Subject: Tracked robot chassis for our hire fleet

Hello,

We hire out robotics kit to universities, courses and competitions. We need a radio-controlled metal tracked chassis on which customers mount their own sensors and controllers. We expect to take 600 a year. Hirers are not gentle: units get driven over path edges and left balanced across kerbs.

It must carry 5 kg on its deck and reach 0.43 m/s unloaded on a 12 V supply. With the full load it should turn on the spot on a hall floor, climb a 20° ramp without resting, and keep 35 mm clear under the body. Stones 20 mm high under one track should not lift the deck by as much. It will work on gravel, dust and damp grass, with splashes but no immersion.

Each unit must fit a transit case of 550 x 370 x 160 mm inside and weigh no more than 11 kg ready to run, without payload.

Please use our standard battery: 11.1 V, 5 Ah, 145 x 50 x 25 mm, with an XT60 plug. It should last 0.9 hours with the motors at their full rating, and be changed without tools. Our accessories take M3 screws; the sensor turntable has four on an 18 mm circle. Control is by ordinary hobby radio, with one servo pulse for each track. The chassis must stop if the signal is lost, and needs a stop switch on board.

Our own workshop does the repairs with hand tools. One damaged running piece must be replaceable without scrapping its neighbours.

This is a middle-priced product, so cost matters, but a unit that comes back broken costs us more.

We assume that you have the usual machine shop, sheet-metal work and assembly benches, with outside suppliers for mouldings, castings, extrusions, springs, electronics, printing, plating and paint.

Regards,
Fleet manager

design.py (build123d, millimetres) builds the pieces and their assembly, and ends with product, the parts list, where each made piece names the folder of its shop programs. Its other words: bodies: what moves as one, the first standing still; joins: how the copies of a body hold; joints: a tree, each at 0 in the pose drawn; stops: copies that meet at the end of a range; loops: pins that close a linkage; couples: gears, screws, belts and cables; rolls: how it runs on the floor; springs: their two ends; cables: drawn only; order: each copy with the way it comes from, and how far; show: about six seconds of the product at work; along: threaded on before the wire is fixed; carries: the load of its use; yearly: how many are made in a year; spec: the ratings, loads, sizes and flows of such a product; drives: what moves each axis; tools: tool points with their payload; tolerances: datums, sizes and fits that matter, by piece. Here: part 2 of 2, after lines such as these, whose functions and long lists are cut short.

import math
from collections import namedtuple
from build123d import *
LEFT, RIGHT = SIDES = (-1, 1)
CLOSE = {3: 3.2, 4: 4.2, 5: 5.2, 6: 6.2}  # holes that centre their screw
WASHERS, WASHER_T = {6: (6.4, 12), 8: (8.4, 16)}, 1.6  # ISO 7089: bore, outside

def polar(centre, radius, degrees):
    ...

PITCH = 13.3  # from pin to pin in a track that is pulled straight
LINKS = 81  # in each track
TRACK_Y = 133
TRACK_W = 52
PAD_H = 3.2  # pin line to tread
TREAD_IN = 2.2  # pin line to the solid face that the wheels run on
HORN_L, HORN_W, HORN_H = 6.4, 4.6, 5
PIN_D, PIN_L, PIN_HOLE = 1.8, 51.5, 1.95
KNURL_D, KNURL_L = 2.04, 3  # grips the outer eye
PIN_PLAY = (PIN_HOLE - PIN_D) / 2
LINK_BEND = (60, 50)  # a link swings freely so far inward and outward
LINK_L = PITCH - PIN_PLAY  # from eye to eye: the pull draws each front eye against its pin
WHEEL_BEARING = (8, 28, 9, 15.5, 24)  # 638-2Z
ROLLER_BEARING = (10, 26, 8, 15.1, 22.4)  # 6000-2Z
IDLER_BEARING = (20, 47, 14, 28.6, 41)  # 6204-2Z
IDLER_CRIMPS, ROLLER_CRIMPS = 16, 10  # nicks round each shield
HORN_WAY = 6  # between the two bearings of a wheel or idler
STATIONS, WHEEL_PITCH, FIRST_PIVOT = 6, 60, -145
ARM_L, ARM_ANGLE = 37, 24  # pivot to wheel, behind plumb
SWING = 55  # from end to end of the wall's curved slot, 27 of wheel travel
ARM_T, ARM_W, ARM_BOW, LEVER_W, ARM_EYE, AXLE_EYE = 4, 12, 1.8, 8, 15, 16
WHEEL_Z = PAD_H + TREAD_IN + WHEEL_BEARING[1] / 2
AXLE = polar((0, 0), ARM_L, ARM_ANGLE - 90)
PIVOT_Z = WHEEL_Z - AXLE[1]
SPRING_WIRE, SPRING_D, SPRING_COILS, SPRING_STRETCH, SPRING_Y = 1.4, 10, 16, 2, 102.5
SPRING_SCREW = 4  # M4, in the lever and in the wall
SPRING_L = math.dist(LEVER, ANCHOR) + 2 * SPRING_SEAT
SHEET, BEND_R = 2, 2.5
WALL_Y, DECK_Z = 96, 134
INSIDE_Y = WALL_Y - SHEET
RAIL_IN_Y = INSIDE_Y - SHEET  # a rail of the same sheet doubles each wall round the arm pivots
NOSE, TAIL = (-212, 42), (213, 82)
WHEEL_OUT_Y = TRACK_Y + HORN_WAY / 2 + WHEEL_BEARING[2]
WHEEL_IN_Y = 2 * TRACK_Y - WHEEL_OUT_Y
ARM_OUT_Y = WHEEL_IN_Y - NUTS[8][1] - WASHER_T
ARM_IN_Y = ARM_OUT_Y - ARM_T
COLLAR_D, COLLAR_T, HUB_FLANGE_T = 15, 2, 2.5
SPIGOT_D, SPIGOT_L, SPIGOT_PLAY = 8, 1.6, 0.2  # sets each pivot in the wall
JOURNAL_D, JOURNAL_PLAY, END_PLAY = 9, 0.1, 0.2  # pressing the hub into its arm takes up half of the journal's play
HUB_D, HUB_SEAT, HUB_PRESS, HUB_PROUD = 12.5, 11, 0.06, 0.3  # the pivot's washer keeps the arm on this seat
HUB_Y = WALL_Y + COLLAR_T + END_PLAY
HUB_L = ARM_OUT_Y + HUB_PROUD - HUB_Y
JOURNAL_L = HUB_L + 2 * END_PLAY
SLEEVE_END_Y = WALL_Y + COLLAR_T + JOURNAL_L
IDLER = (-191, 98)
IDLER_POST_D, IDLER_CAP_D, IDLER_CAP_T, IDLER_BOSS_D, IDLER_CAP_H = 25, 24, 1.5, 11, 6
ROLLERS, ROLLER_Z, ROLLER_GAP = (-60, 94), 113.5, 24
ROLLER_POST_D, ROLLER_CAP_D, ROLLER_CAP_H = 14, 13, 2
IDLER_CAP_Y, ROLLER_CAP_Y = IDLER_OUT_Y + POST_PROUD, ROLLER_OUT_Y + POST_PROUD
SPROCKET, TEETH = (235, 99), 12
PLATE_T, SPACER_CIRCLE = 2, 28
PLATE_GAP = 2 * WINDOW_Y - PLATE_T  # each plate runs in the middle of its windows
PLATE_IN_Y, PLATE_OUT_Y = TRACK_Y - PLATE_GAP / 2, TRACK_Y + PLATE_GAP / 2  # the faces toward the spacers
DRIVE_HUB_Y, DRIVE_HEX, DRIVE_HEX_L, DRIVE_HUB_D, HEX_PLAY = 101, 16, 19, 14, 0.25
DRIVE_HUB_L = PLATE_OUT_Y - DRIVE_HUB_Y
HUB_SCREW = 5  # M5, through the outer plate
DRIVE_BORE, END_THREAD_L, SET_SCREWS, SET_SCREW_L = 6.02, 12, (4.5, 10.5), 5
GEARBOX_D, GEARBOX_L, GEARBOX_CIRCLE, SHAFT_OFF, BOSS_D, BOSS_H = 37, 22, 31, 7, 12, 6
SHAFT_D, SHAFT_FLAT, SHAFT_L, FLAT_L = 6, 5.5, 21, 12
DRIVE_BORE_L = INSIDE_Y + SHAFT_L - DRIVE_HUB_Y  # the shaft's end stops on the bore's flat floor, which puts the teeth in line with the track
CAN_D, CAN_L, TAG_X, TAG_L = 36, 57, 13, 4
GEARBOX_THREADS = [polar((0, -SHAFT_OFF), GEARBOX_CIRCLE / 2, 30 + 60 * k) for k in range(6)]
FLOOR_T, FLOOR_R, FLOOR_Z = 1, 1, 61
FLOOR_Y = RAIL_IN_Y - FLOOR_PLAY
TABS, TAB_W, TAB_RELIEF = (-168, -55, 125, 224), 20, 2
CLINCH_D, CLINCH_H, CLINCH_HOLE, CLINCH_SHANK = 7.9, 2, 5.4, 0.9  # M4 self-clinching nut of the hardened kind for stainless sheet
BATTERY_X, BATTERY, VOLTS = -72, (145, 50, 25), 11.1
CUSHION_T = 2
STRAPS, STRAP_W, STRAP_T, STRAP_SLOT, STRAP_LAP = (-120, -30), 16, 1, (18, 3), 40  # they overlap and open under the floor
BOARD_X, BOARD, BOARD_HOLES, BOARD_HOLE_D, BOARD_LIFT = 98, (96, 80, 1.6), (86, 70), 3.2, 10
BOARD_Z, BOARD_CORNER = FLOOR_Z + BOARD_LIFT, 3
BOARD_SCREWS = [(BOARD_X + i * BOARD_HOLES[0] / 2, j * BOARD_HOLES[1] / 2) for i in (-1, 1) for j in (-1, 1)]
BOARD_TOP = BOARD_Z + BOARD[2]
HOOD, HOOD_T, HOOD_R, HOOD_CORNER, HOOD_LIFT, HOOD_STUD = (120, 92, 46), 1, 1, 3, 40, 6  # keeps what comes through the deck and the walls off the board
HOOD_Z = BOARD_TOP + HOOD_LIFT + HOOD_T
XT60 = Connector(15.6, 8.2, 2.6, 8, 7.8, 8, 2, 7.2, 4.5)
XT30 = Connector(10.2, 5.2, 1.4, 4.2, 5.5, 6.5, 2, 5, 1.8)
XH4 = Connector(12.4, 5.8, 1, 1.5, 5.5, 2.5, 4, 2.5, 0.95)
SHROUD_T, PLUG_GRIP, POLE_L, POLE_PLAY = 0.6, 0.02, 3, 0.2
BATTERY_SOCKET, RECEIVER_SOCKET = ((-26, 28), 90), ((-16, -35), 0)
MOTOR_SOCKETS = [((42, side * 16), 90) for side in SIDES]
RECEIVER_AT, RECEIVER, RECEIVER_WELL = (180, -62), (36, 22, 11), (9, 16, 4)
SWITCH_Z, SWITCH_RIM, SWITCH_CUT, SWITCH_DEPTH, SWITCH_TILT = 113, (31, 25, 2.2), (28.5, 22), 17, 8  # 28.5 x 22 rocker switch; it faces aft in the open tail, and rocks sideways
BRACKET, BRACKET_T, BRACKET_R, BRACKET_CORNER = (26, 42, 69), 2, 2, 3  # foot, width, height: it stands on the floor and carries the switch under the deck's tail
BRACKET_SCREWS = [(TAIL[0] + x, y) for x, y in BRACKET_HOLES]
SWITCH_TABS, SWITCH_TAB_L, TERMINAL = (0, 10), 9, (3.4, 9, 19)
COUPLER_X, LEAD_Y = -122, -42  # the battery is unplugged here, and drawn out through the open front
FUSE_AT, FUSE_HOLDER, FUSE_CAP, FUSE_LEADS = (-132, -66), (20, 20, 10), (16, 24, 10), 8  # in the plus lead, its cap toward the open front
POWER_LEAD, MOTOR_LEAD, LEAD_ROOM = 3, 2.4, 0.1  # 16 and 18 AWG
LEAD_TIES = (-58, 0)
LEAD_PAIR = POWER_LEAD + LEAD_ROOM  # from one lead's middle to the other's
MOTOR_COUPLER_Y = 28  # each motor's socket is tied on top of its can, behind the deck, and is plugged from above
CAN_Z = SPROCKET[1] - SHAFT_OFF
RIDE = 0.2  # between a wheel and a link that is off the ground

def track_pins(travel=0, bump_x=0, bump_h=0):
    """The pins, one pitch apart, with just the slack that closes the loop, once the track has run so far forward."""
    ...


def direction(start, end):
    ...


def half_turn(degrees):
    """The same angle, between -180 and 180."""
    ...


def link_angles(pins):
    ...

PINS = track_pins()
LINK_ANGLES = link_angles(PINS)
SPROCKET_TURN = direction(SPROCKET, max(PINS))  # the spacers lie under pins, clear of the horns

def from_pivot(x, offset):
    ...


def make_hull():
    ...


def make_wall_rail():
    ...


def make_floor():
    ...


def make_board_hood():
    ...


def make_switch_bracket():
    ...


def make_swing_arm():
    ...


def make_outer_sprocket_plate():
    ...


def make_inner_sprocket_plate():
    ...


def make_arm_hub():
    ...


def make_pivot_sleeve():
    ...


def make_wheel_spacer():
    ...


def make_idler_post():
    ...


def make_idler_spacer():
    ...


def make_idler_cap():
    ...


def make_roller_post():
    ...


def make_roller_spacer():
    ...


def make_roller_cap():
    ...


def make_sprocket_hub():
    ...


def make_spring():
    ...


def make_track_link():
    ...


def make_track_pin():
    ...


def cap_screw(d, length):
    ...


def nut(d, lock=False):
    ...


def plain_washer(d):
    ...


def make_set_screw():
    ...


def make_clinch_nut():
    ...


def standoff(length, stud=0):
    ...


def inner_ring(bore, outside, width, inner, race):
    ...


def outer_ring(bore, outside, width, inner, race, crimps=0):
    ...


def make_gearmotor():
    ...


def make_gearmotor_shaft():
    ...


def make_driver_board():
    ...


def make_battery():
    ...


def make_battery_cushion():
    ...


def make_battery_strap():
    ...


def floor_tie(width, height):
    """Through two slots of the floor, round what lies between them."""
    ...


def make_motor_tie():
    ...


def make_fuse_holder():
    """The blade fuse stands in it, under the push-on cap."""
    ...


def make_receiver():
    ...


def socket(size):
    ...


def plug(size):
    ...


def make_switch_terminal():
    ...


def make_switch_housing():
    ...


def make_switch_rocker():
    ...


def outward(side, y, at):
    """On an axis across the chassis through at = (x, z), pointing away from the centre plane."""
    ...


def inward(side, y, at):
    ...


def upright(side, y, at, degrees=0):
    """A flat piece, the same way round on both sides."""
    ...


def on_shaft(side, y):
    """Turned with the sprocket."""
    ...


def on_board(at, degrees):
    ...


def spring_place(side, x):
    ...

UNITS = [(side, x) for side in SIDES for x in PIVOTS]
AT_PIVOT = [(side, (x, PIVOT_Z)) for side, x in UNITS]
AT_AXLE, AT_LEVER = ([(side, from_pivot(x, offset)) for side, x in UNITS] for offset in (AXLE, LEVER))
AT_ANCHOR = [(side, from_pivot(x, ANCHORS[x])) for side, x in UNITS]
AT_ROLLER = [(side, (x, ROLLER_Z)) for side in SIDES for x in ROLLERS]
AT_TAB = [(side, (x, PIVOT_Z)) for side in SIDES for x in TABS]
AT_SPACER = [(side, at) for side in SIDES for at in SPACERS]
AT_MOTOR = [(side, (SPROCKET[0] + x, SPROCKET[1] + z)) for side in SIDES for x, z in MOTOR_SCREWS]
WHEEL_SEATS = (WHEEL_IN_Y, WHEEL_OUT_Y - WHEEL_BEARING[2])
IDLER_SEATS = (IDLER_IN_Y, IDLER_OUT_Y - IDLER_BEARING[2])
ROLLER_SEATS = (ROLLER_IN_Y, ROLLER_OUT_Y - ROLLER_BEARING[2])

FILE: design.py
COUPLER_PLACE = Plane((COUPLER_X, LEAD_Y, FLOOR_Z + XT60.width / 2), x_dir=(0, -1, 0), z_dir=(-1, 0, 0)).location  # XT60: minus at the keyed end, plus at the square one
MOTOR_COUPLERS = [outward(side, MOTOR_COUPLER_Y, (SPROCKET[0], CAN_Z + (CAN_D + XT30.width) / 2)) for side in SIDES]
SWITCH_PLACE = Plane((TAIL[0], 0, SWITCH_Z), x_dir=(0, 1, 0), z_dir=(1, 0, 0)).location
TERMINAL_PLACES = [SWITCH_PLACE * Pos(x, 0, -SWITCH_DEPTH - 1) * Rot(180, 0, 0) for x in SWITCH_TABS]

if __name__ == "__main__":
    link, pin, arm, arm_hub, sleeve, spring = make_track_link(), make_track_pin(), make_swing_arm(), make_arm_hub(), make_pivot_sleeve(), make_spring()
    wheel_spacer, clinch_nut, set_screw, wall_rail = make_wheel_spacer(), make_clinch_nut(), make_set_screw(), make_wall_rail()
    strap, lead_tie, motor_tie = make_battery_strap(), floor_tie(2 * LEAD_PAIR, POWER_LEAD + 2 * LEAD_ROOM), make_motor_tie()
    idler_post, idler_spacer, idler_cap = make_idler_post(), make_idler_spacer(), make_idler_cap()
    roller_post, roller_spacer, roller_cap = make_roller_post(), make_roller_spacer(), make_roller_cap()
    inner_plate, outer_plate, sprocket_hub = make_inner_sprocket_plate(), make_outer_sprocket_plate(), make_sprocket_hub()
    motor, shaft = make_gearmotor(), make_gearmotor_shaft()
    long_standoff, short_standoff, hood_standoff = standoff(PLATE_GAP), standoff(BOARD_LIFT), standoff(HOOD_LIFT, HOOD_STUD)
    wheel_inner, idler_inner, roller_inner = (inner_ring(*sizes) for sizes in (WHEEL_BEARING, IDLER_BEARING, ROLLER_BEARING))
    wheel_outer, idler_outer, roller_outer = outer_ring(*WHEEL_BEARING), outer_ring(*IDLER_BEARING, IDLER_CRIMPS), outer_ring(*ROLLER_BEARING, ROLLER_CRIMPS)
    screw = {size: cap_screw(*size) for size in [(3, 5), (3, 8), (4, 8), (4, 16), (4, 20), (5, 12), (5, 70), (6, 35), (6, 75), (8, 45)]}
    lock_nut = {d: nut(d, lock=True) for d in (4, 5, 6)}
    axle_nut, washer = nut(8), {d: plain_washer(d) for d in WASHERS}
    xt60_socket, xt60_plug, xt30_socket, xt30_plug, terminal = socket(XT60), plug(XT60), socket(XT30), plug(XT30), make_switch_terminal()
    assembly = Compound(children=[
        Location() * make_hull(),  # Hull-1
        *[upright(side, INSIDE_Y - SHEET / 2, (0, 0)) * wall_rail for side in SIDES],  # Wall rail
        Location() * make_floor(),  # Floor-1
        *[inward(side, FLOOR_Y - FLOOR_T, at) * clinch_nut for side, at in AT_TAB],  # Clinch nut
        *[outward(side, WALL_Y, at) * screw[4, 8] for side, at in AT_TAB],  # Floor screw, thread lock
        *[outward(side, WALL_Y - SPIGOT_L, at) * sleeve for side, at in AT_PIVOT],  # Pivot sleeve
        *[outward(side, SLEEVE_END_Y, at) * washer[6] for side, at in AT_PIVOT],  # Pivot washer
        *[outward(side, SLEEVE_END_Y + WASHER_T, at) * screw[6, 35] for side, at in AT_PIVOT],  # Pivot screw
        *[inward(side, RAIL_IN_Y, at) * washer[6] for side, at in AT_PIVOT],  # Pivot nut washer
        *[inward(side, RAIL_IN_Y - WASHER_T, at) * lock_nut[6] for side, at in AT_PIVOT],  # Pivot nut
        *[outward(side, HUB_Y, at) * arm_hub for side, at in AT_PIVOT],  # Arm hub
        *[upright(side, ARM_IN_Y + ARM_T / 2, at) * arm for side, at in AT_PIVOT],  # Swing arm
        *[outward(side, ARM_OUT_Y, at) * screw[SPRING_SCREW, 20] for side, at in AT_LEVER],  # Stop screw
        *[inward(side, ARM_IN_Y, at) * lock_nut[SPRING_SCREW] for side, at in AT_LEVER],  # Stop screw nut
        *[inward(side, INSIDE_Y, at) * screw[SPRING_SCREW, 16] for side, at in AT_ANCHOR],  # Anchor screw
        *[outward(side, WALL_Y, at) * lock_nut[SPRING_SCREW] for side, at in AT_ANCHOR],  # Anchor nut
        *[outward(side, SPRING_Y + 1.5, at) * lock_nut[SPRING_SCREW] for side, at in AT_ANCHOR],  # Keeper nut
        *[spring_place(side, x) * spring for side, x in UNITS],  # Spring
        *[outward(side, WHEEL_OUT_Y, at) * screw[8, 45] for side, at in AT_AXLE],  # Axle screw, thread lock
        *[outward(side, y, at) * wheel_inner for side, at in AT_AXLE for y in WHEEL_SEATS],  # Wheel bearing inner ring
        *[outward(side, y, at) * wheel_outer for side, at in AT_AXLE for y in WHEEL_SEATS],  # Wheel bearing outer ring
        *[outward(side, TRACK_Y - HORN_WAY / 2, at) * wheel_spacer for side, at in AT_AXLE],  # Wheel spacer
        *[inward(side, WHEEL_IN_Y, at) * axle_nut for side, at in AT_AXLE],  # Axle nut
        *[outward(side, ARM_OUT_Y, at) * washer[8] for side, at in AT_AXLE],  # Axle washer
        *[inward(side, ARM_IN_Y, at) * axle_nut for side, at in AT_AXLE],  # Axle end nut
        *[outward(side, WALL_Y, IDLER) * idler_post for side in SIDES],  # Idler post
        *[outward(side, y, IDLER) * idler_inner for side in SIDES for y in IDLER_SEATS],  # Idler bearing inner ring
        *[outward(side, y, IDLER) * idler_outer for side in SIDES for y in IDLER_SEATS],  # Idler bearing outer ring
        *[outward(side, TRACK_Y - HORN_WAY / 2, IDLER) * idler_spacer for side in SIDES],  # Idler spacer
        *[outward(side, IDLER_CAP_Y, IDLER) * idler_cap for side in SIDES],  # Idler cap
        *[outward(side, IDLER_CAP_Y + IDLER_CAP_H, IDLER) * screw[6, 75] for side in SIDES],  # Idler screw
        *[inward(side, INSIDE_Y, IDLER) * washer[6] for side in SIDES],  # Idler washer
        *[inward(side, INSIDE_Y - WASHER_T, IDLER) * lock_nut[6] for side in SIDES],  # Idler nut
        *[outward(side, WALL_Y, at) * roller_post for side, at in AT_ROLLER],  # Roller post
        *[outward(side, y, at) * roller_inner for side, at in AT_ROLLER for y in ROLLER_SEATS],  # Roller bearing inner ring
        *[outward(side, y, at) * roller_outer for side, at in AT_ROLLER for y in ROLLER_SEATS],  # Roller bearing outer ring
        *[outward(side, TRACK_Y - ROLLER_GAP / 2, at) * roller_spacer for side, at in AT_ROLLER],  # Roller spacer
        *[outward(side, ROLLER_CAP_Y, at) * roller_cap for side, at in AT_ROLLER],  # Roller cap
        *[outward(side, ROLLER_CAP_Y + ROLLER_CAP_H, at) * screw[5, 70] for side, at in AT_ROLLER],  # Roller screw
        *[inward(side, INSIDE_Y, at) * lock_nut[5] for side, at in AT_ROLLER],  # Roller nut
        *[outward(side, INSIDE_Y, SPROCKET) * motor for side in SIDES],  # Gearmotor
        *[on_shaft(side, INSIDE_Y) * shaft for side in SIDES],  # Gearmotor shaft
        *[place * xt30_socket for place in MOTOR_COUPLERS],  # Motor socket
        *[place * xt30_plug for place in MOTOR_COUPLERS],  # Motor plug
        *[Pos(SPROCKET[0], side * (MOTOR_COUPLER_Y + XT30.base / 2), CAN_Z) * motor_tie for side in SIDES],  # Motor tie
        *[outward(side, WALL_Y, at) * screw[3, 5] for side, at in AT_MOTOR],  # Motor screw, thread lock
        *[on_shaft(side, DRIVE_HUB_Y) * Rot(0, 0, -90) * sprocket_hub for side in SIDES],  # Sprocket hub
        *[on_shaft(side, DRIVE_HUB_Y + z) * Rot(0, -90, 0) * Pos(0, 0, SHAFT_FLAT - SHAFT_D / 2 + SET_SCREW_L) * set_screw for side in SIDES for z in SET_SCREWS],  # Set screw, thread lock
        *[upright(side, PLATE_IN_Y - PLATE_T / 2, SPROCKET, SPROCKET_TURN) * inner_plate for side in SIDES],  # Inner sprocket plate
        *[upright(side, PLATE_OUT_Y + PLATE_T / 2, SPROCKET, SPROCKET_TURN) * outer_plate for side in SIDES],  # Outer sprocket plate
        *[outward(side, PLATE_IN_Y, at) * long_standoff for side, at in AT_SPACER],  # Sprocket spacer
        *[inward(side, PLATE_IN_Y - PLATE_T, at) * screw[3, 8] for side, at in AT_SPACER],  # Inner spacer screw, thread lock
        *[outward(side, PLATE_OUT_Y + PLATE_T, at) * screw[3, 8] for side, at in AT_SPACER],  # Outer spacer screw, thread lock
        *[outward(side, PLATE_OUT_Y + PLATE_T, SPROCKET) * screw[HUB_SCREW, 12] for side in SIDES],  # Hub screw, thread lock
        *[Pos(x, side * TRACK_Y, z) * Rot(0, -angle, 0) * Pos(PIN_PLAY, 0, 0) * link for side in SIDES for (x, z), angle in zip(PINS, LINK_ANGLES)],  # Track link
        *[outward(side, TRACK_Y - PIN_L / 2, at) * pin for side in SIDES for at in PINS],  # Track pin
        Pos(BATTERY_X, 0, FLOOR_Z) * make_battery_cushion(),  # Battery cushion-1
        Pos(BATTERY_X, 0, FLOOR_Z + CUSHION_T) * make_battery(),  # Battery-1
        *[Pos(x, 0, FLOOR_Z) * strap for x in STRAPS],  # Battery strap
        *[Pos(*at, FLOOR_Z) * short_standoff for at in BOARD_SCREWS],  # Board standoff
        *[Pos(*at, FLOOR_Z - FLOOR_T) * Rot(180, 0, 0) * screw[3, 5] for at in BOARD_SCREWS],  # Standoff screw, thread lock
        Pos(BOARD_X, 0, BOARD_Z) * make_driver_board(),  # Driver board-1
        *[Pos(*at, BOARD_TOP) * hood_standoff for at in BOARD_SCREWS],  # Hood standoff, thread lock
        Pos(BOARD_X, 0, HOOD_Z) * make_board_hood(),  # Board hood-1
        *[Pos(*at, HOOD_Z) * screw[3, 5] for at in BOARD_SCREWS],  # Hood screw, thread lock
        *[place * xt60_socket for place in (on_board(*BATTERY_SOCKET), COUPLER_PLACE)],  # Battery socket
        *[place * xt60_plug for place in (on_board(*BATTERY_SOCKET), COUPLER_PLACE)],  # Battery plug
        *[Pos(x, LEAD_Y, FLOOR_Z) * Rot(0, 0, 90) * lead_tie for x in LEAD_TIES],  # Lead tie
        Pos(*FUSE_AT, FLOOR_Z) * make_fuse_holder(),  # Fuse holder-1
        Pos(*FUSE_AT, FLOOR_Z) * Rot(0, 0, 90) * floor_tie(*FUSE_HOLDER[1:]),  # Holder tie-1
        *[on_board(*place) * xt30_socket for place in MOTOR_SOCKETS],  # Power socket
        *[on_board(*place) * xt30_plug for place in MOTOR_SOCKETS],  # Power plug
        on_board(*RECEIVER_SOCKET) * socket(XH4),  # Signal socket-1
        on_board(*RECEIVER_SOCKET) * plug(XH4),  # Signal plug-1
        Pos(*RECEIVER_AT, FLOOR_Z) * make_receiver(),  # Receiver-1
        Pos(TAIL[0], 0, FLOOR_Z) * make_switch_bracket(),  # Switch bracket-1
        *[Pos(*at, FLOOR_Z + BRACKET_T) * clinch_nut for at in BRACKET_SCREWS],  # Bracket nut
        *[Pos(*at, FLOOR_Z - FLOOR_T) * Rot(180, 0, 0) * screw[4, 8] for at in BRACKET_SCREWS],  # Bracket screw, thread lock
        SWITCH_PLACE * make_switch_housing(),  # Main switch-1
        SWITCH_PLACE * make_switch_rocker(),  # Main switch rocker-1
        *[place * terminal for place in TERMINAL_PLACES],  # Switch terminal
    ])


def made(folder, material, finish):
    return {"folder": folder, "material": material, "finish": finish}


def fastener(name):
    return {"bought": name, "finish": "stainless steel"}


def thread(d, pitch, start, end, male=False):
    return {"male": male, "d": d, "pitch": pitch, "from": start, "to": end}


def brass_standoff(length, grams, stud=0):
    depth = min(8, length / 2)
    name = f"male-female hexagon standoff M3 x {length} + {stud}" if stud else f"hexagon standoff M3 x {length}, female-female"
    return {"bought": f"{name}, 5.5 across flats, brass", "material": "brass", "finish": "brass", "grams": grams,
            "threads": [thread(3, 0.5, [0, 0, 0], [0, 0, -stud or depth], male=bool(stud)), thread(3, 0.5, [0, 0, length], [0, 0, length - depth])]}


STAINLESS, TURNED_STAINLESS, ALUMINIUM, BRASS = "stainless steel 304", "stainless steel 303", "aluminium 6061-T6", "brass C360"
SHEET_ALUMINIUM, SPRING_STEEL = "aluminium 5052-H32", "spring steel"
GEARMOTOR = "gear motor 37 mm, 555 can, 12 V, 37.5:1 spur gearbox, 160 rpm, 0.87 N m at 2.6 A, stall 5.5 A, with 100 nF suppression capacitor"
ROCKER_SWITCH = "rectangular rocker switch 31 x 25, cut-out 28.5 x 22, 1-pole, 16 A"
WHEEL_BEARING_NAME = "ball bearing 638-2Z, 8 x 28 x 9"
PIECES = {
    "Hull": made("hull", STAINLESS, "white paint"),
    "Floor": made("floor", STAINLESS, "white paint"),
    "Wall rail": made("wall_rail", STAINLESS, "stainless steel"),
    "Board hood": made("board_hood", SHEET_ALUMINIUM, "aluminium"),
    "Switch bracket": made("switch_bracket", SHEET_ALUMINIUM, "aluminium"),
    "Swing arm": made("swing_arm", STAINLESS, "stainless steel"),
    "Arm hub": made("arm_hub", BRASS, "nickel"),
    "Pivot sleeve": made("pivot_sleeve", TURNED_STAINLESS, "stainless steel"),  # cold-drawn bar; the journal is greased
    "Spring": made("spring", SPRING_STEEL, "nickel"),  # EN 10270-1 DH wire
    "Wheel spacer": made("wheel_spacer", TURNED_STAINLESS, "stainless steel"),
    "Idler post": made("idler_post", ALUMINIUM, "aluminium"),
    "Idler spacer": made("idler_spacer", ALUMINIUM, "aluminium"),
    "Idler cap": made("idler_cap", TURNED_STAINLESS, "stainless steel"),
    "Roller post": made("roller_post", ALUMINIUM, "aluminium"),
    "Roller spacer": made("roller_spacer", ALUMINIUM, "aluminium"),
    "Roller cap": made("roller_cap", TURNED_STAINLESS, "stainless steel"),
    "Sprocket hub": made("sprocket_hub", ALUMINIUM, "aluminium"),
    "Inner sprocket plate": made("inner_sprocket_plate", STAINLESS, "stainless steel"),
    "Outer sprocket plate": made("outer_sprocket_plate", STAINLESS, "stainless steel"),
    "Track link": made("track_link", "zinc", "black paint"),
    "Track pin": made("track_pin", STAINLESS, "stainless steel"),
    "Driver board": made("driver_board", "FR4", "green plastic"),
    "Wheel bearing inner ring": {"bought": WHEEL_BEARING_NAME, "material": "steel", "finish": "steel", "grams": 9},
    "Wheel bearing outer ring": {"bought": WHEEL_BEARING_NAME, "material": "steel", "finish": "steel", "grams": 20},
    "Idler bearing inner ring": {"bought": "BEARING 6204", "finish": "steel", "grams": 32},
    "Idler bearing outer ring": {"bought": "BEARING 6204", "finish": "steel", "grams": 74},
    "Roller bearing inner ring": {"bought": "BEARING 6000", "finish": "steel", "grams": 6},
    "Roller bearing outer ring": {"bought": "BEARING 6000", "finish": "steel", "grams": 13},
    "Gearmotor": {"bought": GEARMOTOR, "material": "steel", "finish": "zinc steel", "grams": 320, "threads": [thread(3, 0.5, [*at, 0], [*at, -4]) for at in GEARBOX_THREADS]},
    "Gearmotor shaft": {"bought": GEARMOTOR, "material": "steel", "finish": "steel", "grams": 7},
    "Sprocket spacer": brass_standoff(PLATE_GAP, 6.3),
    "Board standoff": brass_standoff(BOARD_LIFT, 1.8),
    "Hood standoff, thread lock": brass_standoff(HOOD_LIFT, 8.9, HOOD_STUD),
    "Battery": {"bought": "lithium polymer battery pack 3S, 11.1 V, 5 Ah, with protection board and thermistor", "material": "plastic", "finish": "dark blue plastic", "grams": 390},
    "Battery cushion": {"bought": "self-adhesive non-slip foam pad 145 x 50 x 2", "material": "foam", "finish": "black rubber", "grams": 3},
    "Battery strap": {"bought": "hook-and-loop strap 16 x 200", "material": "fabric", "finish": "black fabric", "grams": 3, "flexible": True},
    **{name: {"bought": "cable tie 2.5 x 100, nylon, 80 N", "material": "pa66", "finish": "black plastic", "grams": 0.2, "flexible": True} for name in ("Lead tie", "Holder tie")},
    "Fuse holder": {"bought": "splash-proof in-line fuse holder, 20 A, with a 10 A mini blade fuse", "material": "PVC", "finish": "black plastic", "grams": 9},
    "Motor tie": {"bought": "cable tie 2.5 x 160, nylon, 80 N", "material": "pa66", "finish": "black plastic", "grams": 0.4, "flexible": True},
    "Receiver": {"bought": "2.4 GHz radio receiver, 6 channels, 5 V, with fail-safe, wire antenna and foam tape", "material": "ABS", "finish": "black plastic", "grams": 9},
    "Main switch": {"bought": ROCKER_SWITCH, "material": "pa66", "finish": "black plastic", "grams": 9.4},
    "Main switch rocker": {"bought": ROCKER_SWITCH, "material": "pa66", "finish": "black plastic", "grams": 3.1},
    "Switch terminal": {"bought": "insulated push-on receptacle 6.3 x 0.8, 20 A", "material": "pa66", "finish": "blue plastic", "grams": 1.2},
    "Battery socket": {"bought": "XT60 connector, male, 30 A", "material": "pa66", "finish": "yellow plastic", "grams": 3.3},
    "Battery plug": {"bought": "XT60 connector, female, 30 A", "material": "pa66", "finish": "yellow plastic", "grams": 3.4},
    "Power socket": {"bought": "XT30 board connector, male, 15 A", "material": "pa66", "finish": "yellow plastic", "grams": 0.7},
    "Motor socket": {"bought": "XT30 cable connector, male, 15 A", "material": "pa66", "finish": "yellow plastic", "grams": 0.7},
    **{name: {"bought": "XT30 cable connector, female, 15 A", "material": "pa66", "finish": "yellow plastic", "grams": 0.9} for name in ("Power plug", "Motor plug")},
    "Signal socket": {"bought": "XH 2.5 board header, 4 poles, 3 A", "material": "pa66", "finish": "white plastic", "grams": 0.4},
    "Signal plug": {"bought": "XH 2.5 crimp housing, 4 poles, 3 A", "material": "pa66", "finish": "white plastic", "grams": 0.4},
    "Clinch nut": {"bought": "self-clinching nut M4, hardened stainless steel, for 1 mm stainless sheet to 90 HRB", "material": "stainless steel", "finish": "stainless steel",
                   "threads": [thread(4, 0.7, [0, 0, CLINCH_H], [0, 0, -CLINCH_SHANK])]},
    "Stop screw": {"bought": "ISO4762 M4x20", "finish": "nickel"},  # class 12.9: it takes the wheel's blows at the end of the slot
    # A2-70. Roller and pivot screws are tightened to 4 N m and idler screws to 6, all on bare seats of the wall; both nuts of an axle to 10
    **{piece: fastener(name) for name, pieces in {
        "ISO4762 M3x5": ["Motor screw, thread lock", "Standoff screw, thread lock", "Hood screw, thread lock"],
        "ISO4762 M3x8": ["Inner spacer screw, thread lock", "Outer spacer screw, thread lock"],
        "ISO4762 M4x8": ["Floor screw, thread lock", "Bracket screw, thread lock"],
        "ISO4762 M4x16": ["Anchor screw"],
        "ISO4762 M5x12": ["Hub screw, thread lock"],
        "ISO4762 M5x70": ["Roller screw"],
        "ISO4762 M6x35": ["Pivot screw"],
        "ISO4762 M6x75": ["Idler screw"],
        "ISO4762 M8x45": ["Axle screw, thread lock"],
        "ISO4026 M4x5": ["Set screw, thread lock"],
        "ISO10511 M4": ["Stop screw nut", "Anchor nut", "Keeper nut"],
        "ISO7040 M5": ["Roller nut"],
        "ISO7040 M6": ["Pivot nut", "Idler nut"],
        "ISO4032 M8": ["Axle nut", "Axle end nut"],
        "ISO7089 M6": ["Pivot washer", "Pivot nut washer", "Idler washer"],
        "ISO7089 M8": ["Axle washer"],
        "CLINCH M4": ["Bracket nut"],
    }.items() for piece in pieces},
}


def copies(piece, k=0, each=1):
    """The copies of a piece in the k-th of its sets."""
    return [f"{piece}-{k * each + i + 1}" for i in range(each)]


def one(piece, k=0):
    return copies(piece, k)[0]


def hinge(name, on, side, y, at, **more):
    return {"name": name, "type": "hinge", "on": on, "moves": name, "at": [at[0], side * y, at[1]], "axis": [0, -1, 0], **more}


def put(names, way=None, travel=40):
    return {"put": names, "from": way, "travel": travel} if way else {"put": names}


def tied(names):
    return {"put": names, "in_place": "tied"}


def bearing(name, k, way):
    return put([one(f"{name} bearing inner ring", k), one(f"{name} bearing outer ring", k)], way, 70)


SIDE_NAME = {LEFT: "left", RIGHT: "right"}
ARMS = [f"{SIDE_NAME[side]} arm {k % STATIONS + 1}" for k, (side, _) in enumerate(UNITS)]
WHEELS = [arm.replace("arm", "wheel") for arm in ARMS]
ROLLER_NAMES = [f"{SIDE_NAME[side]} {where} roller" for side in SIDES for where in ("front", "rear")]
IDLER_NAMES, SPROCKET_NAMES = ([f"{SIDE_NAME[side]} {what}" for side in SIDES] for what in ("idler", "sprocket"))
ABOVE, BELOW, AFT, FORE = [0, 0, 1], [0, 0, -1], [1, 0, 0], [-1, 0, 0]
bodies, joints, joins, stops, springs = {"frame": []}, [], [], [], []
order = [put(["Hull-1"]), *[put([one("Wall rail", k)], [0, -side, 0]) for k, side in enumerate(SIDES)]]

# The ground's load swings each arm up against its spring
for k, (side, x) in enumerate(UNITS):
    arm_name, outside, inside = ARMS[k], [0, side, 0], [0, -side, 0]
    carried = ["Swing arm", "Arm hub", "Stop screw", "Stop screw nut", "Axle screw, thread lock", "Wheel spacer", "Axle nut", "Axle washer", "Axle end nut"]
    bodies[arm_name] = [one(piece, k) for piece in carried] + copies("Wheel bearing inner ring", k, 2)
    bodies[WHEELS[k]] = copies("Wheel bearing outer ring", k, 2)
    joints += [hinge(arm_name, "frame", side, HUB_Y + HUB_L / 2, (x, PIVOT_Z), range=[0, SWING], holds_by="load"), hinge(WHEELS[k], arm_name, side, TRACK_Y, from_pivot(x, AXLE))]
    joins.append([one("Arm hub", k), one("Swing arm", k), "press"])
    stops += [{"joint": arm_name, "at": at, "between": [one("Stop screw", k), "Hull-1"]} for at in (0, SWING)]
    ends = [list((spring_place(side, x) * Pos(0, 0, z)).position) for z in (0, SPRING_L)]
    springs.append({"copy": one("Spring", k), "from": [arm_name, ends[0]], "to": ["frame", ends[1]]})
    order += [
        put([one("Anchor screw", k)], inside), put([one("Anchor nut", k)], outside), put([one("Keeper nut", k)], outside),
        {"group": arm_name, "steps": [
            put([one("Swing arm", k)]), put([one("Arm hub", k)], inside),
            {"group": WHEELS[k], "steps": [
                put([one("Axle screw, thread lock", k)]), bearing("Wheel", 2 * k + 1, inside), put([one("Wheel spacer", k)], inside), bearing("Wheel", 2 * k, inside),
                put([one("Axle nut", k)], inside), put([one("Axle washer", k)], inside),
            ]},
            put([f"@{WHEELS[k]}"], outside), put([one("Axle end nut", k)], inside),
            put([one("Stop screw", k)], outside), put([one("Stop screw nut", k)], inside), put([one("Pivot sleeve", k)], inside),
            put([one("Pivot washer", k)], outside), put([one("Pivot screw", k)], outside, 60),
        ]},
        put([f"@{arm_name}"], outside, 60), put([one("Pivot nut washer", k)], inside), put([one("Pivot nut", k)], inside),
        put([one("Spring", k)], ABOVE, 8),  # its open hooks go over the two screws from the side, with 8 N
    ]

for kind, names, places in (("Idler", IDLER_NAMES, [(side, IDLER) for side in SIDES]), ("Roller", ROLLER_NAMES, AT_ROLLER)):
    for k, (name, (side, at)) in enumerate(zip(names, places)):
        outside, inside = [0, side, 0], [0, -side, 0]
        bodies[name] = copies(f"{kind} bearing outer ring", k, 2)
        joints.append(hinge(name, "frame", side, TRACK_Y, at))
        order += [
            {"group": name, "steps": [
                put([one(f"{kind} post", k)]), bearing(kind, 2 * k, outside), put([one(f"{kind} spacer", k)], outside, 70), bearing(kind, 2 * k + 1, outside),
                put([one(f"{kind} cap", k)], outside), put([one(f"{kind} screw", k)], outside, 80),
            ]},
            put([f"@{name}"], outside), *[put([one(f"{kind} {piece}", k)], inside) for piece in ("washer", "nut") if f"{kind} {piece}" in PIECES],
        ]

tabs = len(TABS)
joins += [[clinch, "Floor-1", "press"] for clinch in copies("Clinch nut", 0, 2 * tabs)]
joins += [[clinch, "Switch bracket-1", "press"] for clinch in copies("Bracket nut", 0, 2)]
joins += [["Main switch-1", "Switch bracket-1", "snap"], ["Battery-1", "Battery cushion-1", "rests"]]
joins += [[name, "Floor-1", "glue"] for name in ("Receiver-1", "Battery cushion-1")]  # each by its own adhesive tape
straps, floor_ties = copies("Battery strap", 0, 2), [*copies("Lead tie", 0, 2), "Holder tie-1"]
joins += [[band, "Battery-1", "tie"] for band in straps]  # they lie threaded through the floor, and are drawn tight and closed under it
joins += [[band, "Floor-1", "tie"] for band in floor_ties] + [["Holder tie-1", "Fuse holder-1", "tie"]]
sockets, terminals = ["Battery socket-1", *copies("Power socket", 0, 2), "Signal socket-1"], copies("Switch terminal", 0, 2)
plugs = [name.replace("socket", "plug") for name in sockets]
joins += [[name, "Driver board-1", "solder"] for name in sockets]
joins.append(["Battery socket-2", "Floor-1", "rests"])  # its two leads, held down close behind it, keep it there
# Plugs and push-on terminals hold by their sprung contacts and come off by hand
mated = [*sockets, "Battery socket-2", *copies("Motor socket", 0, 2)]
joins += [[name.replace("socket", "plug"), name, "press"] for name in mated] + [[name, "Main switch-1", "press"] for name in terminals]
bodies["main switch"] = ["Main switch rocker-1"]
joints.append({"name": "main switch", "type": "hinge", "on": "frame", "moves": "main switch", "at": [TAIL[0] + SWITCH_RIM[2] / 2, 0, SWITCH_Z], "axis": ABOVE,
               "range": [0, 2 * SWITCH_TILT], "holds_by": ["Main switch-1", "Main switch rocker-1"]})
order += [
    {"group": "floor", "steps": [
        put(["Floor-1"]), *[put(copies("Clinch nut", k, tabs), [0, -side, 0], 10) for k, side in enumerate(SIDES)],
        {"group": "board", "steps": [put(["Driver board-1"]), put(sockets, ABOVE)]},  # programmed through its header, then varnished
        put(copies("Board standoff", 0, 4), ABOVE), put(copies("Standoff screw, thread lock", 0, 4), BELOW), put(["@board"], ABOVE),
        put(copies("Hood standoff, thread lock", 0, 4), ABOVE), put(plugs, ABOVE), put(["Board hood-1"], ABOVE, 60), put(copies("Hood screw, thread lock", 0, 4), ABOVE),
        {"group": "bracket", "steps": [
            put(["Switch bracket-1"]), put(copies("Bracket nut", 0, 2), ABOVE, 10), put(["Main switch-1", "Main switch rocker-1"], AFT), put(terminals, FORE),
        ]},
        put(["@bracket"], ABOVE), put(copies("Bracket screw, thread lock", 0, 2), BELOW),
        put(["Receiver-1"], ABOVE), put(["Battery cushion-1"], ABOVE), put(["Battery socket-2"], ABOVE), put(["Fuse holder-1"], ABOVE), tied(floor_ties),
    ]},
    put(["@floor"], BELOW, 80), *[put(copies("Floor screw, thread lock", k, tabs), [0, side, 0]) for k, side in enumerate(SIDES)],
    {"put": ["Battery-1"], "path": [[0, 0, 2], [-250, 0, 0]]}, tied(straps), put(["Battery plug-2"], FORE),
]

for k, (name, side) in enumerate(zip(SPROCKET_NAMES, SIDES)):
    outside, inside = [0, side, 0], [0, -side, 0]
    wheel = [one(piece, k) for piece in ("Sprocket hub", "Inner sprocket plate", "Outer sprocket plate", "Hub screw, thread lock")]
    spacers, inner_screws, outer_screws = (copies(piece, k, 3) for piece in ("Sprocket spacer", "Inner spacer screw, thread lock", "Outer spacer screw, thread lock"))
    bodies[name] = [one("Gearmotor shaft", k), *wheel, *spacers, *inner_screws, *outer_screws, *copies("Set screw, thread lock", k, 2)]
    joints.append(hinge(name, "frame", side, WALL_Y, SPROCKET))
    joins += [[one("Motor tie", k), one(piece, k), "tie"] for piece in ("Gearmotor", "Motor socket")]
    flat_x, flat_z = polar((0, 0), 1, SPROCKET_TURN + 180)
    order += [
        {"put": [one("Gearmotor", k), one("Gearmotor shaft", k)], "path": [[0, -side * (SHAFT_L + 0.5), 0], [35, 0, 70]]},
        put(copies("Motor screw, thread lock", k, 3), outside), put([one("Motor socket", k)], ABOVE), tied([one("Motor tie", k)]), put([one("Motor plug", k)], outside, 15),
        {"group": name, "steps": [
            put([one("Outer sprocket plate", k)]), put(spacers, inside), put(outer_screws, outside), put([one("Inner sprocket plate", k)], inside), put(inner_screws, inside),
            put([one("Sprocket hub", k)], inside, 60), put([one("Hub screw, thread lock", k)], outside),
        ]},
        put([f"@{name}"], outside), put(copies("Set screw, thread lock", k, 2), [flat_x, 0, flat_z], 15),
    ]

# Each track is a closed chain of 81 hinges that runs round with its sprocket: a pin is fast in one link's rear eyes and turns in the next link.
# The road wheels only rest on its ground run, which slides aft under them with its horns between their bearings. The chain is counted both ways from
# the link under the first wheel. The track runs round without end; this link's slide covers its way from the first wheel to the last
# The links are pinned into a strip on the bench, and only the closing pin is pressed in on the chassis
GROUND_RUN = [i for i, angle in enumerate(LINK_ANGLES) if abs(angle) > 179.99]
GROUND_LINK = GROUND_RUN[-1]
HINGED_ON = {(GROUND_LINK + way * n) % LINKS: way for way in (1, -1) for n in range(1, LINKS // 2 + 1)}  # link: 1 by its front eyes, -1 by its rear eyes
CLOSING_PIN = (GROUND_LINK + LINKS // 2 + 1) % LINKS
TRACKS = [f"{SIDE_NAME[side]} track" for side in SIDES]
LINK_NAMES = [[f"{SIDE_NAME[side]} link {i + 1}" for i in range(LINKS)] for side in SIDES]
FEED = TEETH * PITCH / 360  # of track, for each degree of the sprocket
loops, couples = [], []
for k, (side, names) in enumerate(zip(SIDES, LINK_NAMES)):
    links, pins = copies("Track link", k, LINKS), copies("Track pin", k, LINKS)
    for name, link_copy, pin_copy, angle in zip(names, links, pins[1:] + pins[:1], LINK_ANGLES):
        bodies[name] = [link_copy, pin_copy]
        joins.append([pin_copy, link_copy, "press"])
        x, z = polar((0, 0), 1, angle + 90)
        order.append(put([link_copy], [x, 0, z], 15))
    order.append(put(pins, [0, side, 0], 60))
    joints.append({"name": TRACKS[k], "type": "slide", "on": "frame", "moves": names[GROUND_LINK], "at": [PINS[GROUND_LINK][0], side * TRACK_Y, PAD_H], "axis": AFT,
                   "range": [0, round((len(GROUND_RUN) - 1) * PITCH)], "lifts_off": True})
    for i, way in HINGED_ON.items():
        bent = way * half_turn(LINK_ANGLES[i] - LINK_ANGLES[(i - way) % LINKS])
        free = sorted(round(way * (limit - bent), 1) for limit in (-LINK_BEND[0], LINK_BEND[1]))
        joints.append(hinge(names[i], names[(i - way) % LINKS], side, TRACK_Y, PINS[(i + (way < 0)) % LINKS], range=free, limp=True))
    couples.append({"follows": TRACKS[k], "drive": SPROCKET_NAMES[k], "ratio": FEED, "between": [links[PINS.index(max(PINS))], one("Outer sprocket plate", k)]})
    x, z = PINS[CLOSING_PIN]
    loops.append({"between": [names[CLOSING_PIN - 1], names[CLOSING_PIN]], "at": [x, side * TRACK_Y, z], "axis": [0, -1, 0]})


def pole(place, size, k):
    """Where a lead leaves a plug: k is -1 at the key, 1 at the far end, 0 in the middle."""
    return tuple((place * Pos(k * size.pitch / 2, 0, size.base + size.shroud + size.grip)).position)


def lead(d, colour, *points):
    return {"d": d, "finish": f"{colour} rubber", "through": [["frame", list(at), way] for at, way in points]}


def lying(x, y):
    return (x, y, FLOOR_Z + POWER_LEAD / 2 + LEAD_ROOM), AFT


OVER_HOOD, UNDER_HOOD, OVER_CAN, BATTERY_END = HOOD_Z + 6, HOOD_Z - 6, CAN_Z + CAN_D / 2 + 3, BATTERY_X - BATTERY[0] / 2
# Rails: 11.1 V (12.6 V full) from the 3S 5 Ah battery, 5.2 A rated and 8.8 A with both motors at their limit: the pack's leads, an XT60 pair at the front,
#   the 10 A blade fuse beside it, 16 AWG leads to the 16 A main switch at the tail, and on to the board's XT60. Switching off leaves the whole board dead.
#   5 V, 0.1 A, from the board's 78M05, for its ATtiny1606, its two current amplifiers and the receiver.
# Left motor: H-bridge Q1 to Q4 (40 V MOSFETs) with drivers U1 and U2, shunt R30 with amplifier U7, XT30 socket J3, a red and a black lead (18 AWG)
#   to the XT30 pair on the can, and from there to its tags; 2.6 A rated, held to 4.4 A.
# Right motor: the same from Q5 to Q8, U3, U4, R31, U8 and socket J4. The bridges can brake by shorting the motors; the motors have no encoders.
# Receiver: 5 V, ground and one servo pulse a track, on a four-core lead to J5.
# Controller: its program, loaded through J6, turns the pulses into ramped PWM, limits each motor's current, rests a motor that has been stalled or
#   overloaded, and stops both tracks without pulses or below 10 V.
cables = []

fuse_in, fuse_out = ((FUSE_AT[0] + FUSE_HOLDER[0] / 2, FUSE_AT[1] + k * FUSE_LEADS / 2, FLOOR_Z + FUSE_HOLDER[2] / 2) for k in (1, -1))
switch_in, switch_out = (tuple((place * Pos(0, 0, TERMINAL[2])).position) for place in TERMINAL_PLACES)
for k, colour in ((1, "red"), (-1, "black")):
    y, plug_end = BATTERY_SOCKET[0][1] + k * XT60.pitch / 2, pole(COUPLER_PLACE, XT60, k)
    from_coupler = ((COUPLER_X + POLE_L, *plug_end[1:]), AFT)
    to_tail = [*[lying(x, LEAD_Y - k * LEAD_PAIR / 2) for x in LEAD_TIES], ((22, -30 - 4 * k, 96), [1, 2, 4]), ((48, -4 - 3 * k, OVER_HOOD), [3, 2, 0]), ((88, 22 - 2 * k, OVER_HOOD), AFT)]
    to_board = [((148, y - 4, UNDER_HOOD - 2), FORE), ((86, y, UNDER_HOOD), FORE), (pole(on_board(*BATTERY_SOCKET), XT60, k), BELOW)]
    cables.append(lead(POWER_LEAD, colour, ((BATTERY_END, -10 - 2 * k, FLOOR_Z + 14), FORE), ((-166 - 3 * k, -28, FLOOR_Z + 9), [0, -3, -1]), (plug_end, AFT)))
    if colour == "red":
        cables += [
            lead(POWER_LEAD, colour, from_coupler, ((-106, -54, FLOOR_Z + 5), [0, -1, 0]), (fuse_in, FORE)),
            lead(POWER_LEAD, colour, (fuse_out, AFT), ((-90, -62, FLOOR_Z + 4), [3, 2, 0]), *to_tail, ((140, 4, OVER_HOOD), [3, -1, 0]), (switch_in, AFT)),
            lead(POWER_LEAD, colour, (switch_out, FORE), ((164, 24, UNDER_HOOD), [-2, 3, -1]), *to_board),
        ]
    else:
        cables.append(lead(POWER_LEAD, colour, from_coupler, *to_tail, ((158, 38, OVER_HOOD), AFT), ((176, 34, UNDER_HOOD + 1), [0, -1, -2]), ((164, 28, UNDER_HOOD - 6), [-3, -1, 0]), *to_board))
    for side, place, coupler in zip(SIDES, MOTOR_SOCKETS, MOTOR_COUPLERS):
        end = pole(coupler, XT30, -side * k)
        tag = (SPROCKET[0] + k * TAG_X, side * (INSIDE_Y - GEARBOX_L - CAN_L - TAG_L), CAN_Z)
        cables += [
            lead(MOTOR_LEAD, colour, (pole(on_board(*place), XT30, k), ABOVE), ((152, side * 16 + 2.5 * k, 97), AFT), ((186, side * (40 + 2 * k), 99), [2, side, 0]),
                 ((220, side * (62 + 2 * k), OVER_CAN), [2, 0, 1]), (end, [0, -side, 0])),
            lead(MOTOR_LEAD, colour, ((end[0], side * (MOTOR_COUPLER_Y - POLE_L), end[2]), [0, -side, 0]), ((SPROCKET[0] + k * 7, side * 3, CAN_Z + 11), BELOW), (tag, [0, side, 0])),
        ]
well = (RECEIVER_AT[0] + RECEIVER_WELL[0] - RECEIVER[0] / 2, RECEIVER_AT[1], FLOOR_Z + RECEIVER[2] - RECEIVER_WELL[2])
cables += [
    lead(2.6, "grey", (pole(on_board(*RECEIVER_SOCKET), XH4, 0), ABOVE), ((96, -30, 92), AFT), ((150, -27, 90), AFT), ((171, -46, 88), [0, -1, 0]), (well, BELOW)),
    lead(1.1, "grey", ((RECEIVER_AT[0] + RECEIVER[0] / 2, RECEIVER_AT[1], FLOOR_Z + 6), AFT), ((208, RECEIVER_AT[1] - 8, 92), ABOVE), ((234, RECEIVER_AT[1] - 12, OVER_CAN - 1), AFT)),  # antenna
]


def arm_swing(x, pins):
    """The least swing of the arm at x that leaves its wheel on top of the links."""
    def gap(point, a, b):
        share = min(max(((point[0] - a[0]) * (b[0] - a[0]) + (point[1] - a[1]) * (b[1] - a[1])) / PITCH**2, 0), 1)
        return math.dist(point, polar(a, share * PITCH, direction(a, b)))

    raised = [(a, b) for a, b in zip(pins, pins[1:] + pins[:1]) if PAD_H + 0.01 < max(a[1], b[1]) < WHEEL_Z]
    for swing in range(SWING):
        axle = polar((x, PIVOT_Z), ARM_L, ARM_ANGLE - 90 + swing)
        if all(gap(axle, a, b) > WHEEL_Z - PAD_H + RIDE for a, b in raised):
            return swing
    return SWING


def driven(travel, bump_x=0, bump_h=0):
    """Every joint's value once both tracks have run so far forward, with a bump of that height at bump_x."""
    pins = track_pins(travel, bump_x, bump_h)
    turned = [half_turn(now - drawn) for now, drawn in zip(link_angles(pins), LINK_ANGLES)]
    run = pins[GROUND_LINK][0] - PINS[GROUND_LINK][0]
    radii = [(WHEELS, WHEEL_BEARING[1] / 2), (ROLLER_NAMES, ROLLER_BEARING[1] / 2), (IDLER_NAMES, IDLER_BEARING[1] / 2 + TREAD_IN)]
    values = {"roll": run} | {name: run / FEED for name in SPROCKET_NAMES}
    values |= {name: round(math.degrees(run / r)) for names, r in radii for name in names}
    values |= {name: arm_swing(x, pins) for name, (_, x) in zip(ARMS, UNITS)}
    values |= {names[i]: half_turn(turned[i] - turned[(i - way) % LINKS]) for names in LINK_NAMES for i, way in HINGED_ON.items()}
    return {name: round(value, 3) + 0 for name, value in values.items()}


def fit(datum, *features):
    """A feature is a diameter with its band, or a face with its plus and minus from the datum."""
    return {"general": "ISO 2768-mK", "datums": [datum], "features": [{"at": at, "size" if isinstance(band, str) else "place": band} for band, at in features]}


TOLERANCES = {
    "Idler post": fit([IDLER_POST_D / 3, 0, 0], ("h7", [IDLER_BEARING[0] / 2, 0, TRACK_Y - WALL_Y])),
    "Roller post": fit([ROLLER_POST_D / 3, 0, 0], ("h7", [ROLLER_BEARING[0] / 2, 0, TRACK_Y - WALL_Y])),
    # The lengths of journal and hub leave each arm 0.3 to 0.5 of end play
    "Pivot sleeve": fit([HUB_D / 2, 0, SPIGOT_L + COLLAR_T], ("h7", [(JOURNAL_D - JOURNAL_PLAY) / 2, 0, JOURNAL_L / 2]),
                        (0.05, [(CLOSE[6] + JOURNAL_D) / 4, 0, SPIGOT_L + COLLAR_T + JOURNAL_L])),
    "Arm hub": fit([HUB_SEAT / 2, 0, 0], ("H7", [0, 0, HUB_L / 2]), ("js6", [(HUB_SEAT + HUB_PRESS) / 2, 0, HUB_L - ARM_T / 2]), (0.05, [(JOURNAL_D + HUB_SEAT) / 4, 0, HUB_L])),
    "Swing arm": fit([0, -HUB_SEAT, ARM_T / 2], ("H7", [0, 0, 0])),
    "Sprocket hub": fit([DRIVE_HUB_D / 3, 0, DRIVE_HUB_L], ("H7", [0, 0, DRIVE_BORE_L / 2]), (0.1, [SHAFT_D / 4, 0, DRIVE_BORE_L])),
    "Track link": fit([LINK_L / 2, HORN_W, -TREAD_IN], *[("H9", [LINK_L, side * (TRACK_W - KNURL_L) / 2, 0]) for side in SIDES]),
}
# The peak is the board's current limit; a motor would stall at 1.7 N m on 11.1 V and at 1.55 on 10 V
RATED, PEAK, RPM, PAYLOAD = 0.87, 1.5, 160, 5  # N m at each sprocket; unloaded on 12 V, which gives 0.43 m/s; kg on the deck, set by the motors: the springs would bear more
RUN, STEPS, BUMP_X, BUMP_H, BUMP_RISE = 15 * PITCH, 45, -76, 5, 20
TRAVELS = [RUN * (k / STEPS) for k in range(STEPS + 1)]
POSES = [driven(travel, BUMP_X + travel, BUMP_H * min(1, travel / BUMP_RISE, (RUN - travel) / BUMP_RISE)) for travel in TRAVELS[1:]]
POSES += [driven(travel) for travel in TRAVELS[-2::-1]]

product = {
    "name": "Metal tracked robot chassis",
    "yearly": 600,
    "pieces": PIECES,
    "bodies": bodies,
    "joins": joins,
    "joints": joints,
    "loops": loops,
    "couples": couples,
    "stops": stops,
    "springs": springs,
    "drives": [{"joint": name, "by": [one("Gearmotor", k), one("Gearmotor shaft", k)], "rated": RATED, "peak": PEAK, "speed": RPM * 6, "brake": False} for k, name in enumerate(SPROCKET_NAMES)],
    "tools": [{"on": "Hull-1", "at": [20, 0, DECK_Z], "payload_kg": PAYLOAD}],
    "carries": [{"on": ["Hull-1"], "newtons": 10 * PAYLOAD}],
    "rolls": {"along": FORE, "wheels": []},  # it runs on its tracks: no wheel touches the ground
    "cables": cables,
    "tolerances": TOLERANCES,
    "order": order,
    "show": [
        {"move": {"main switch": 2 * SWITCH_TILT}, "seconds": 0.3},
        *[{"move": {name: value for name, value in pose.items() if value != before.get(name, 0)}, "seconds": 0.06, "steady": True} for before, pose in zip([{}, *POSES], POSES)],
    ],
    "spec": {"grams": 10000, "size": [484, 325, 134], "volts": VOLTS, "watts": 58, "run_hours": 0.9, "use": "vehicle"},
}
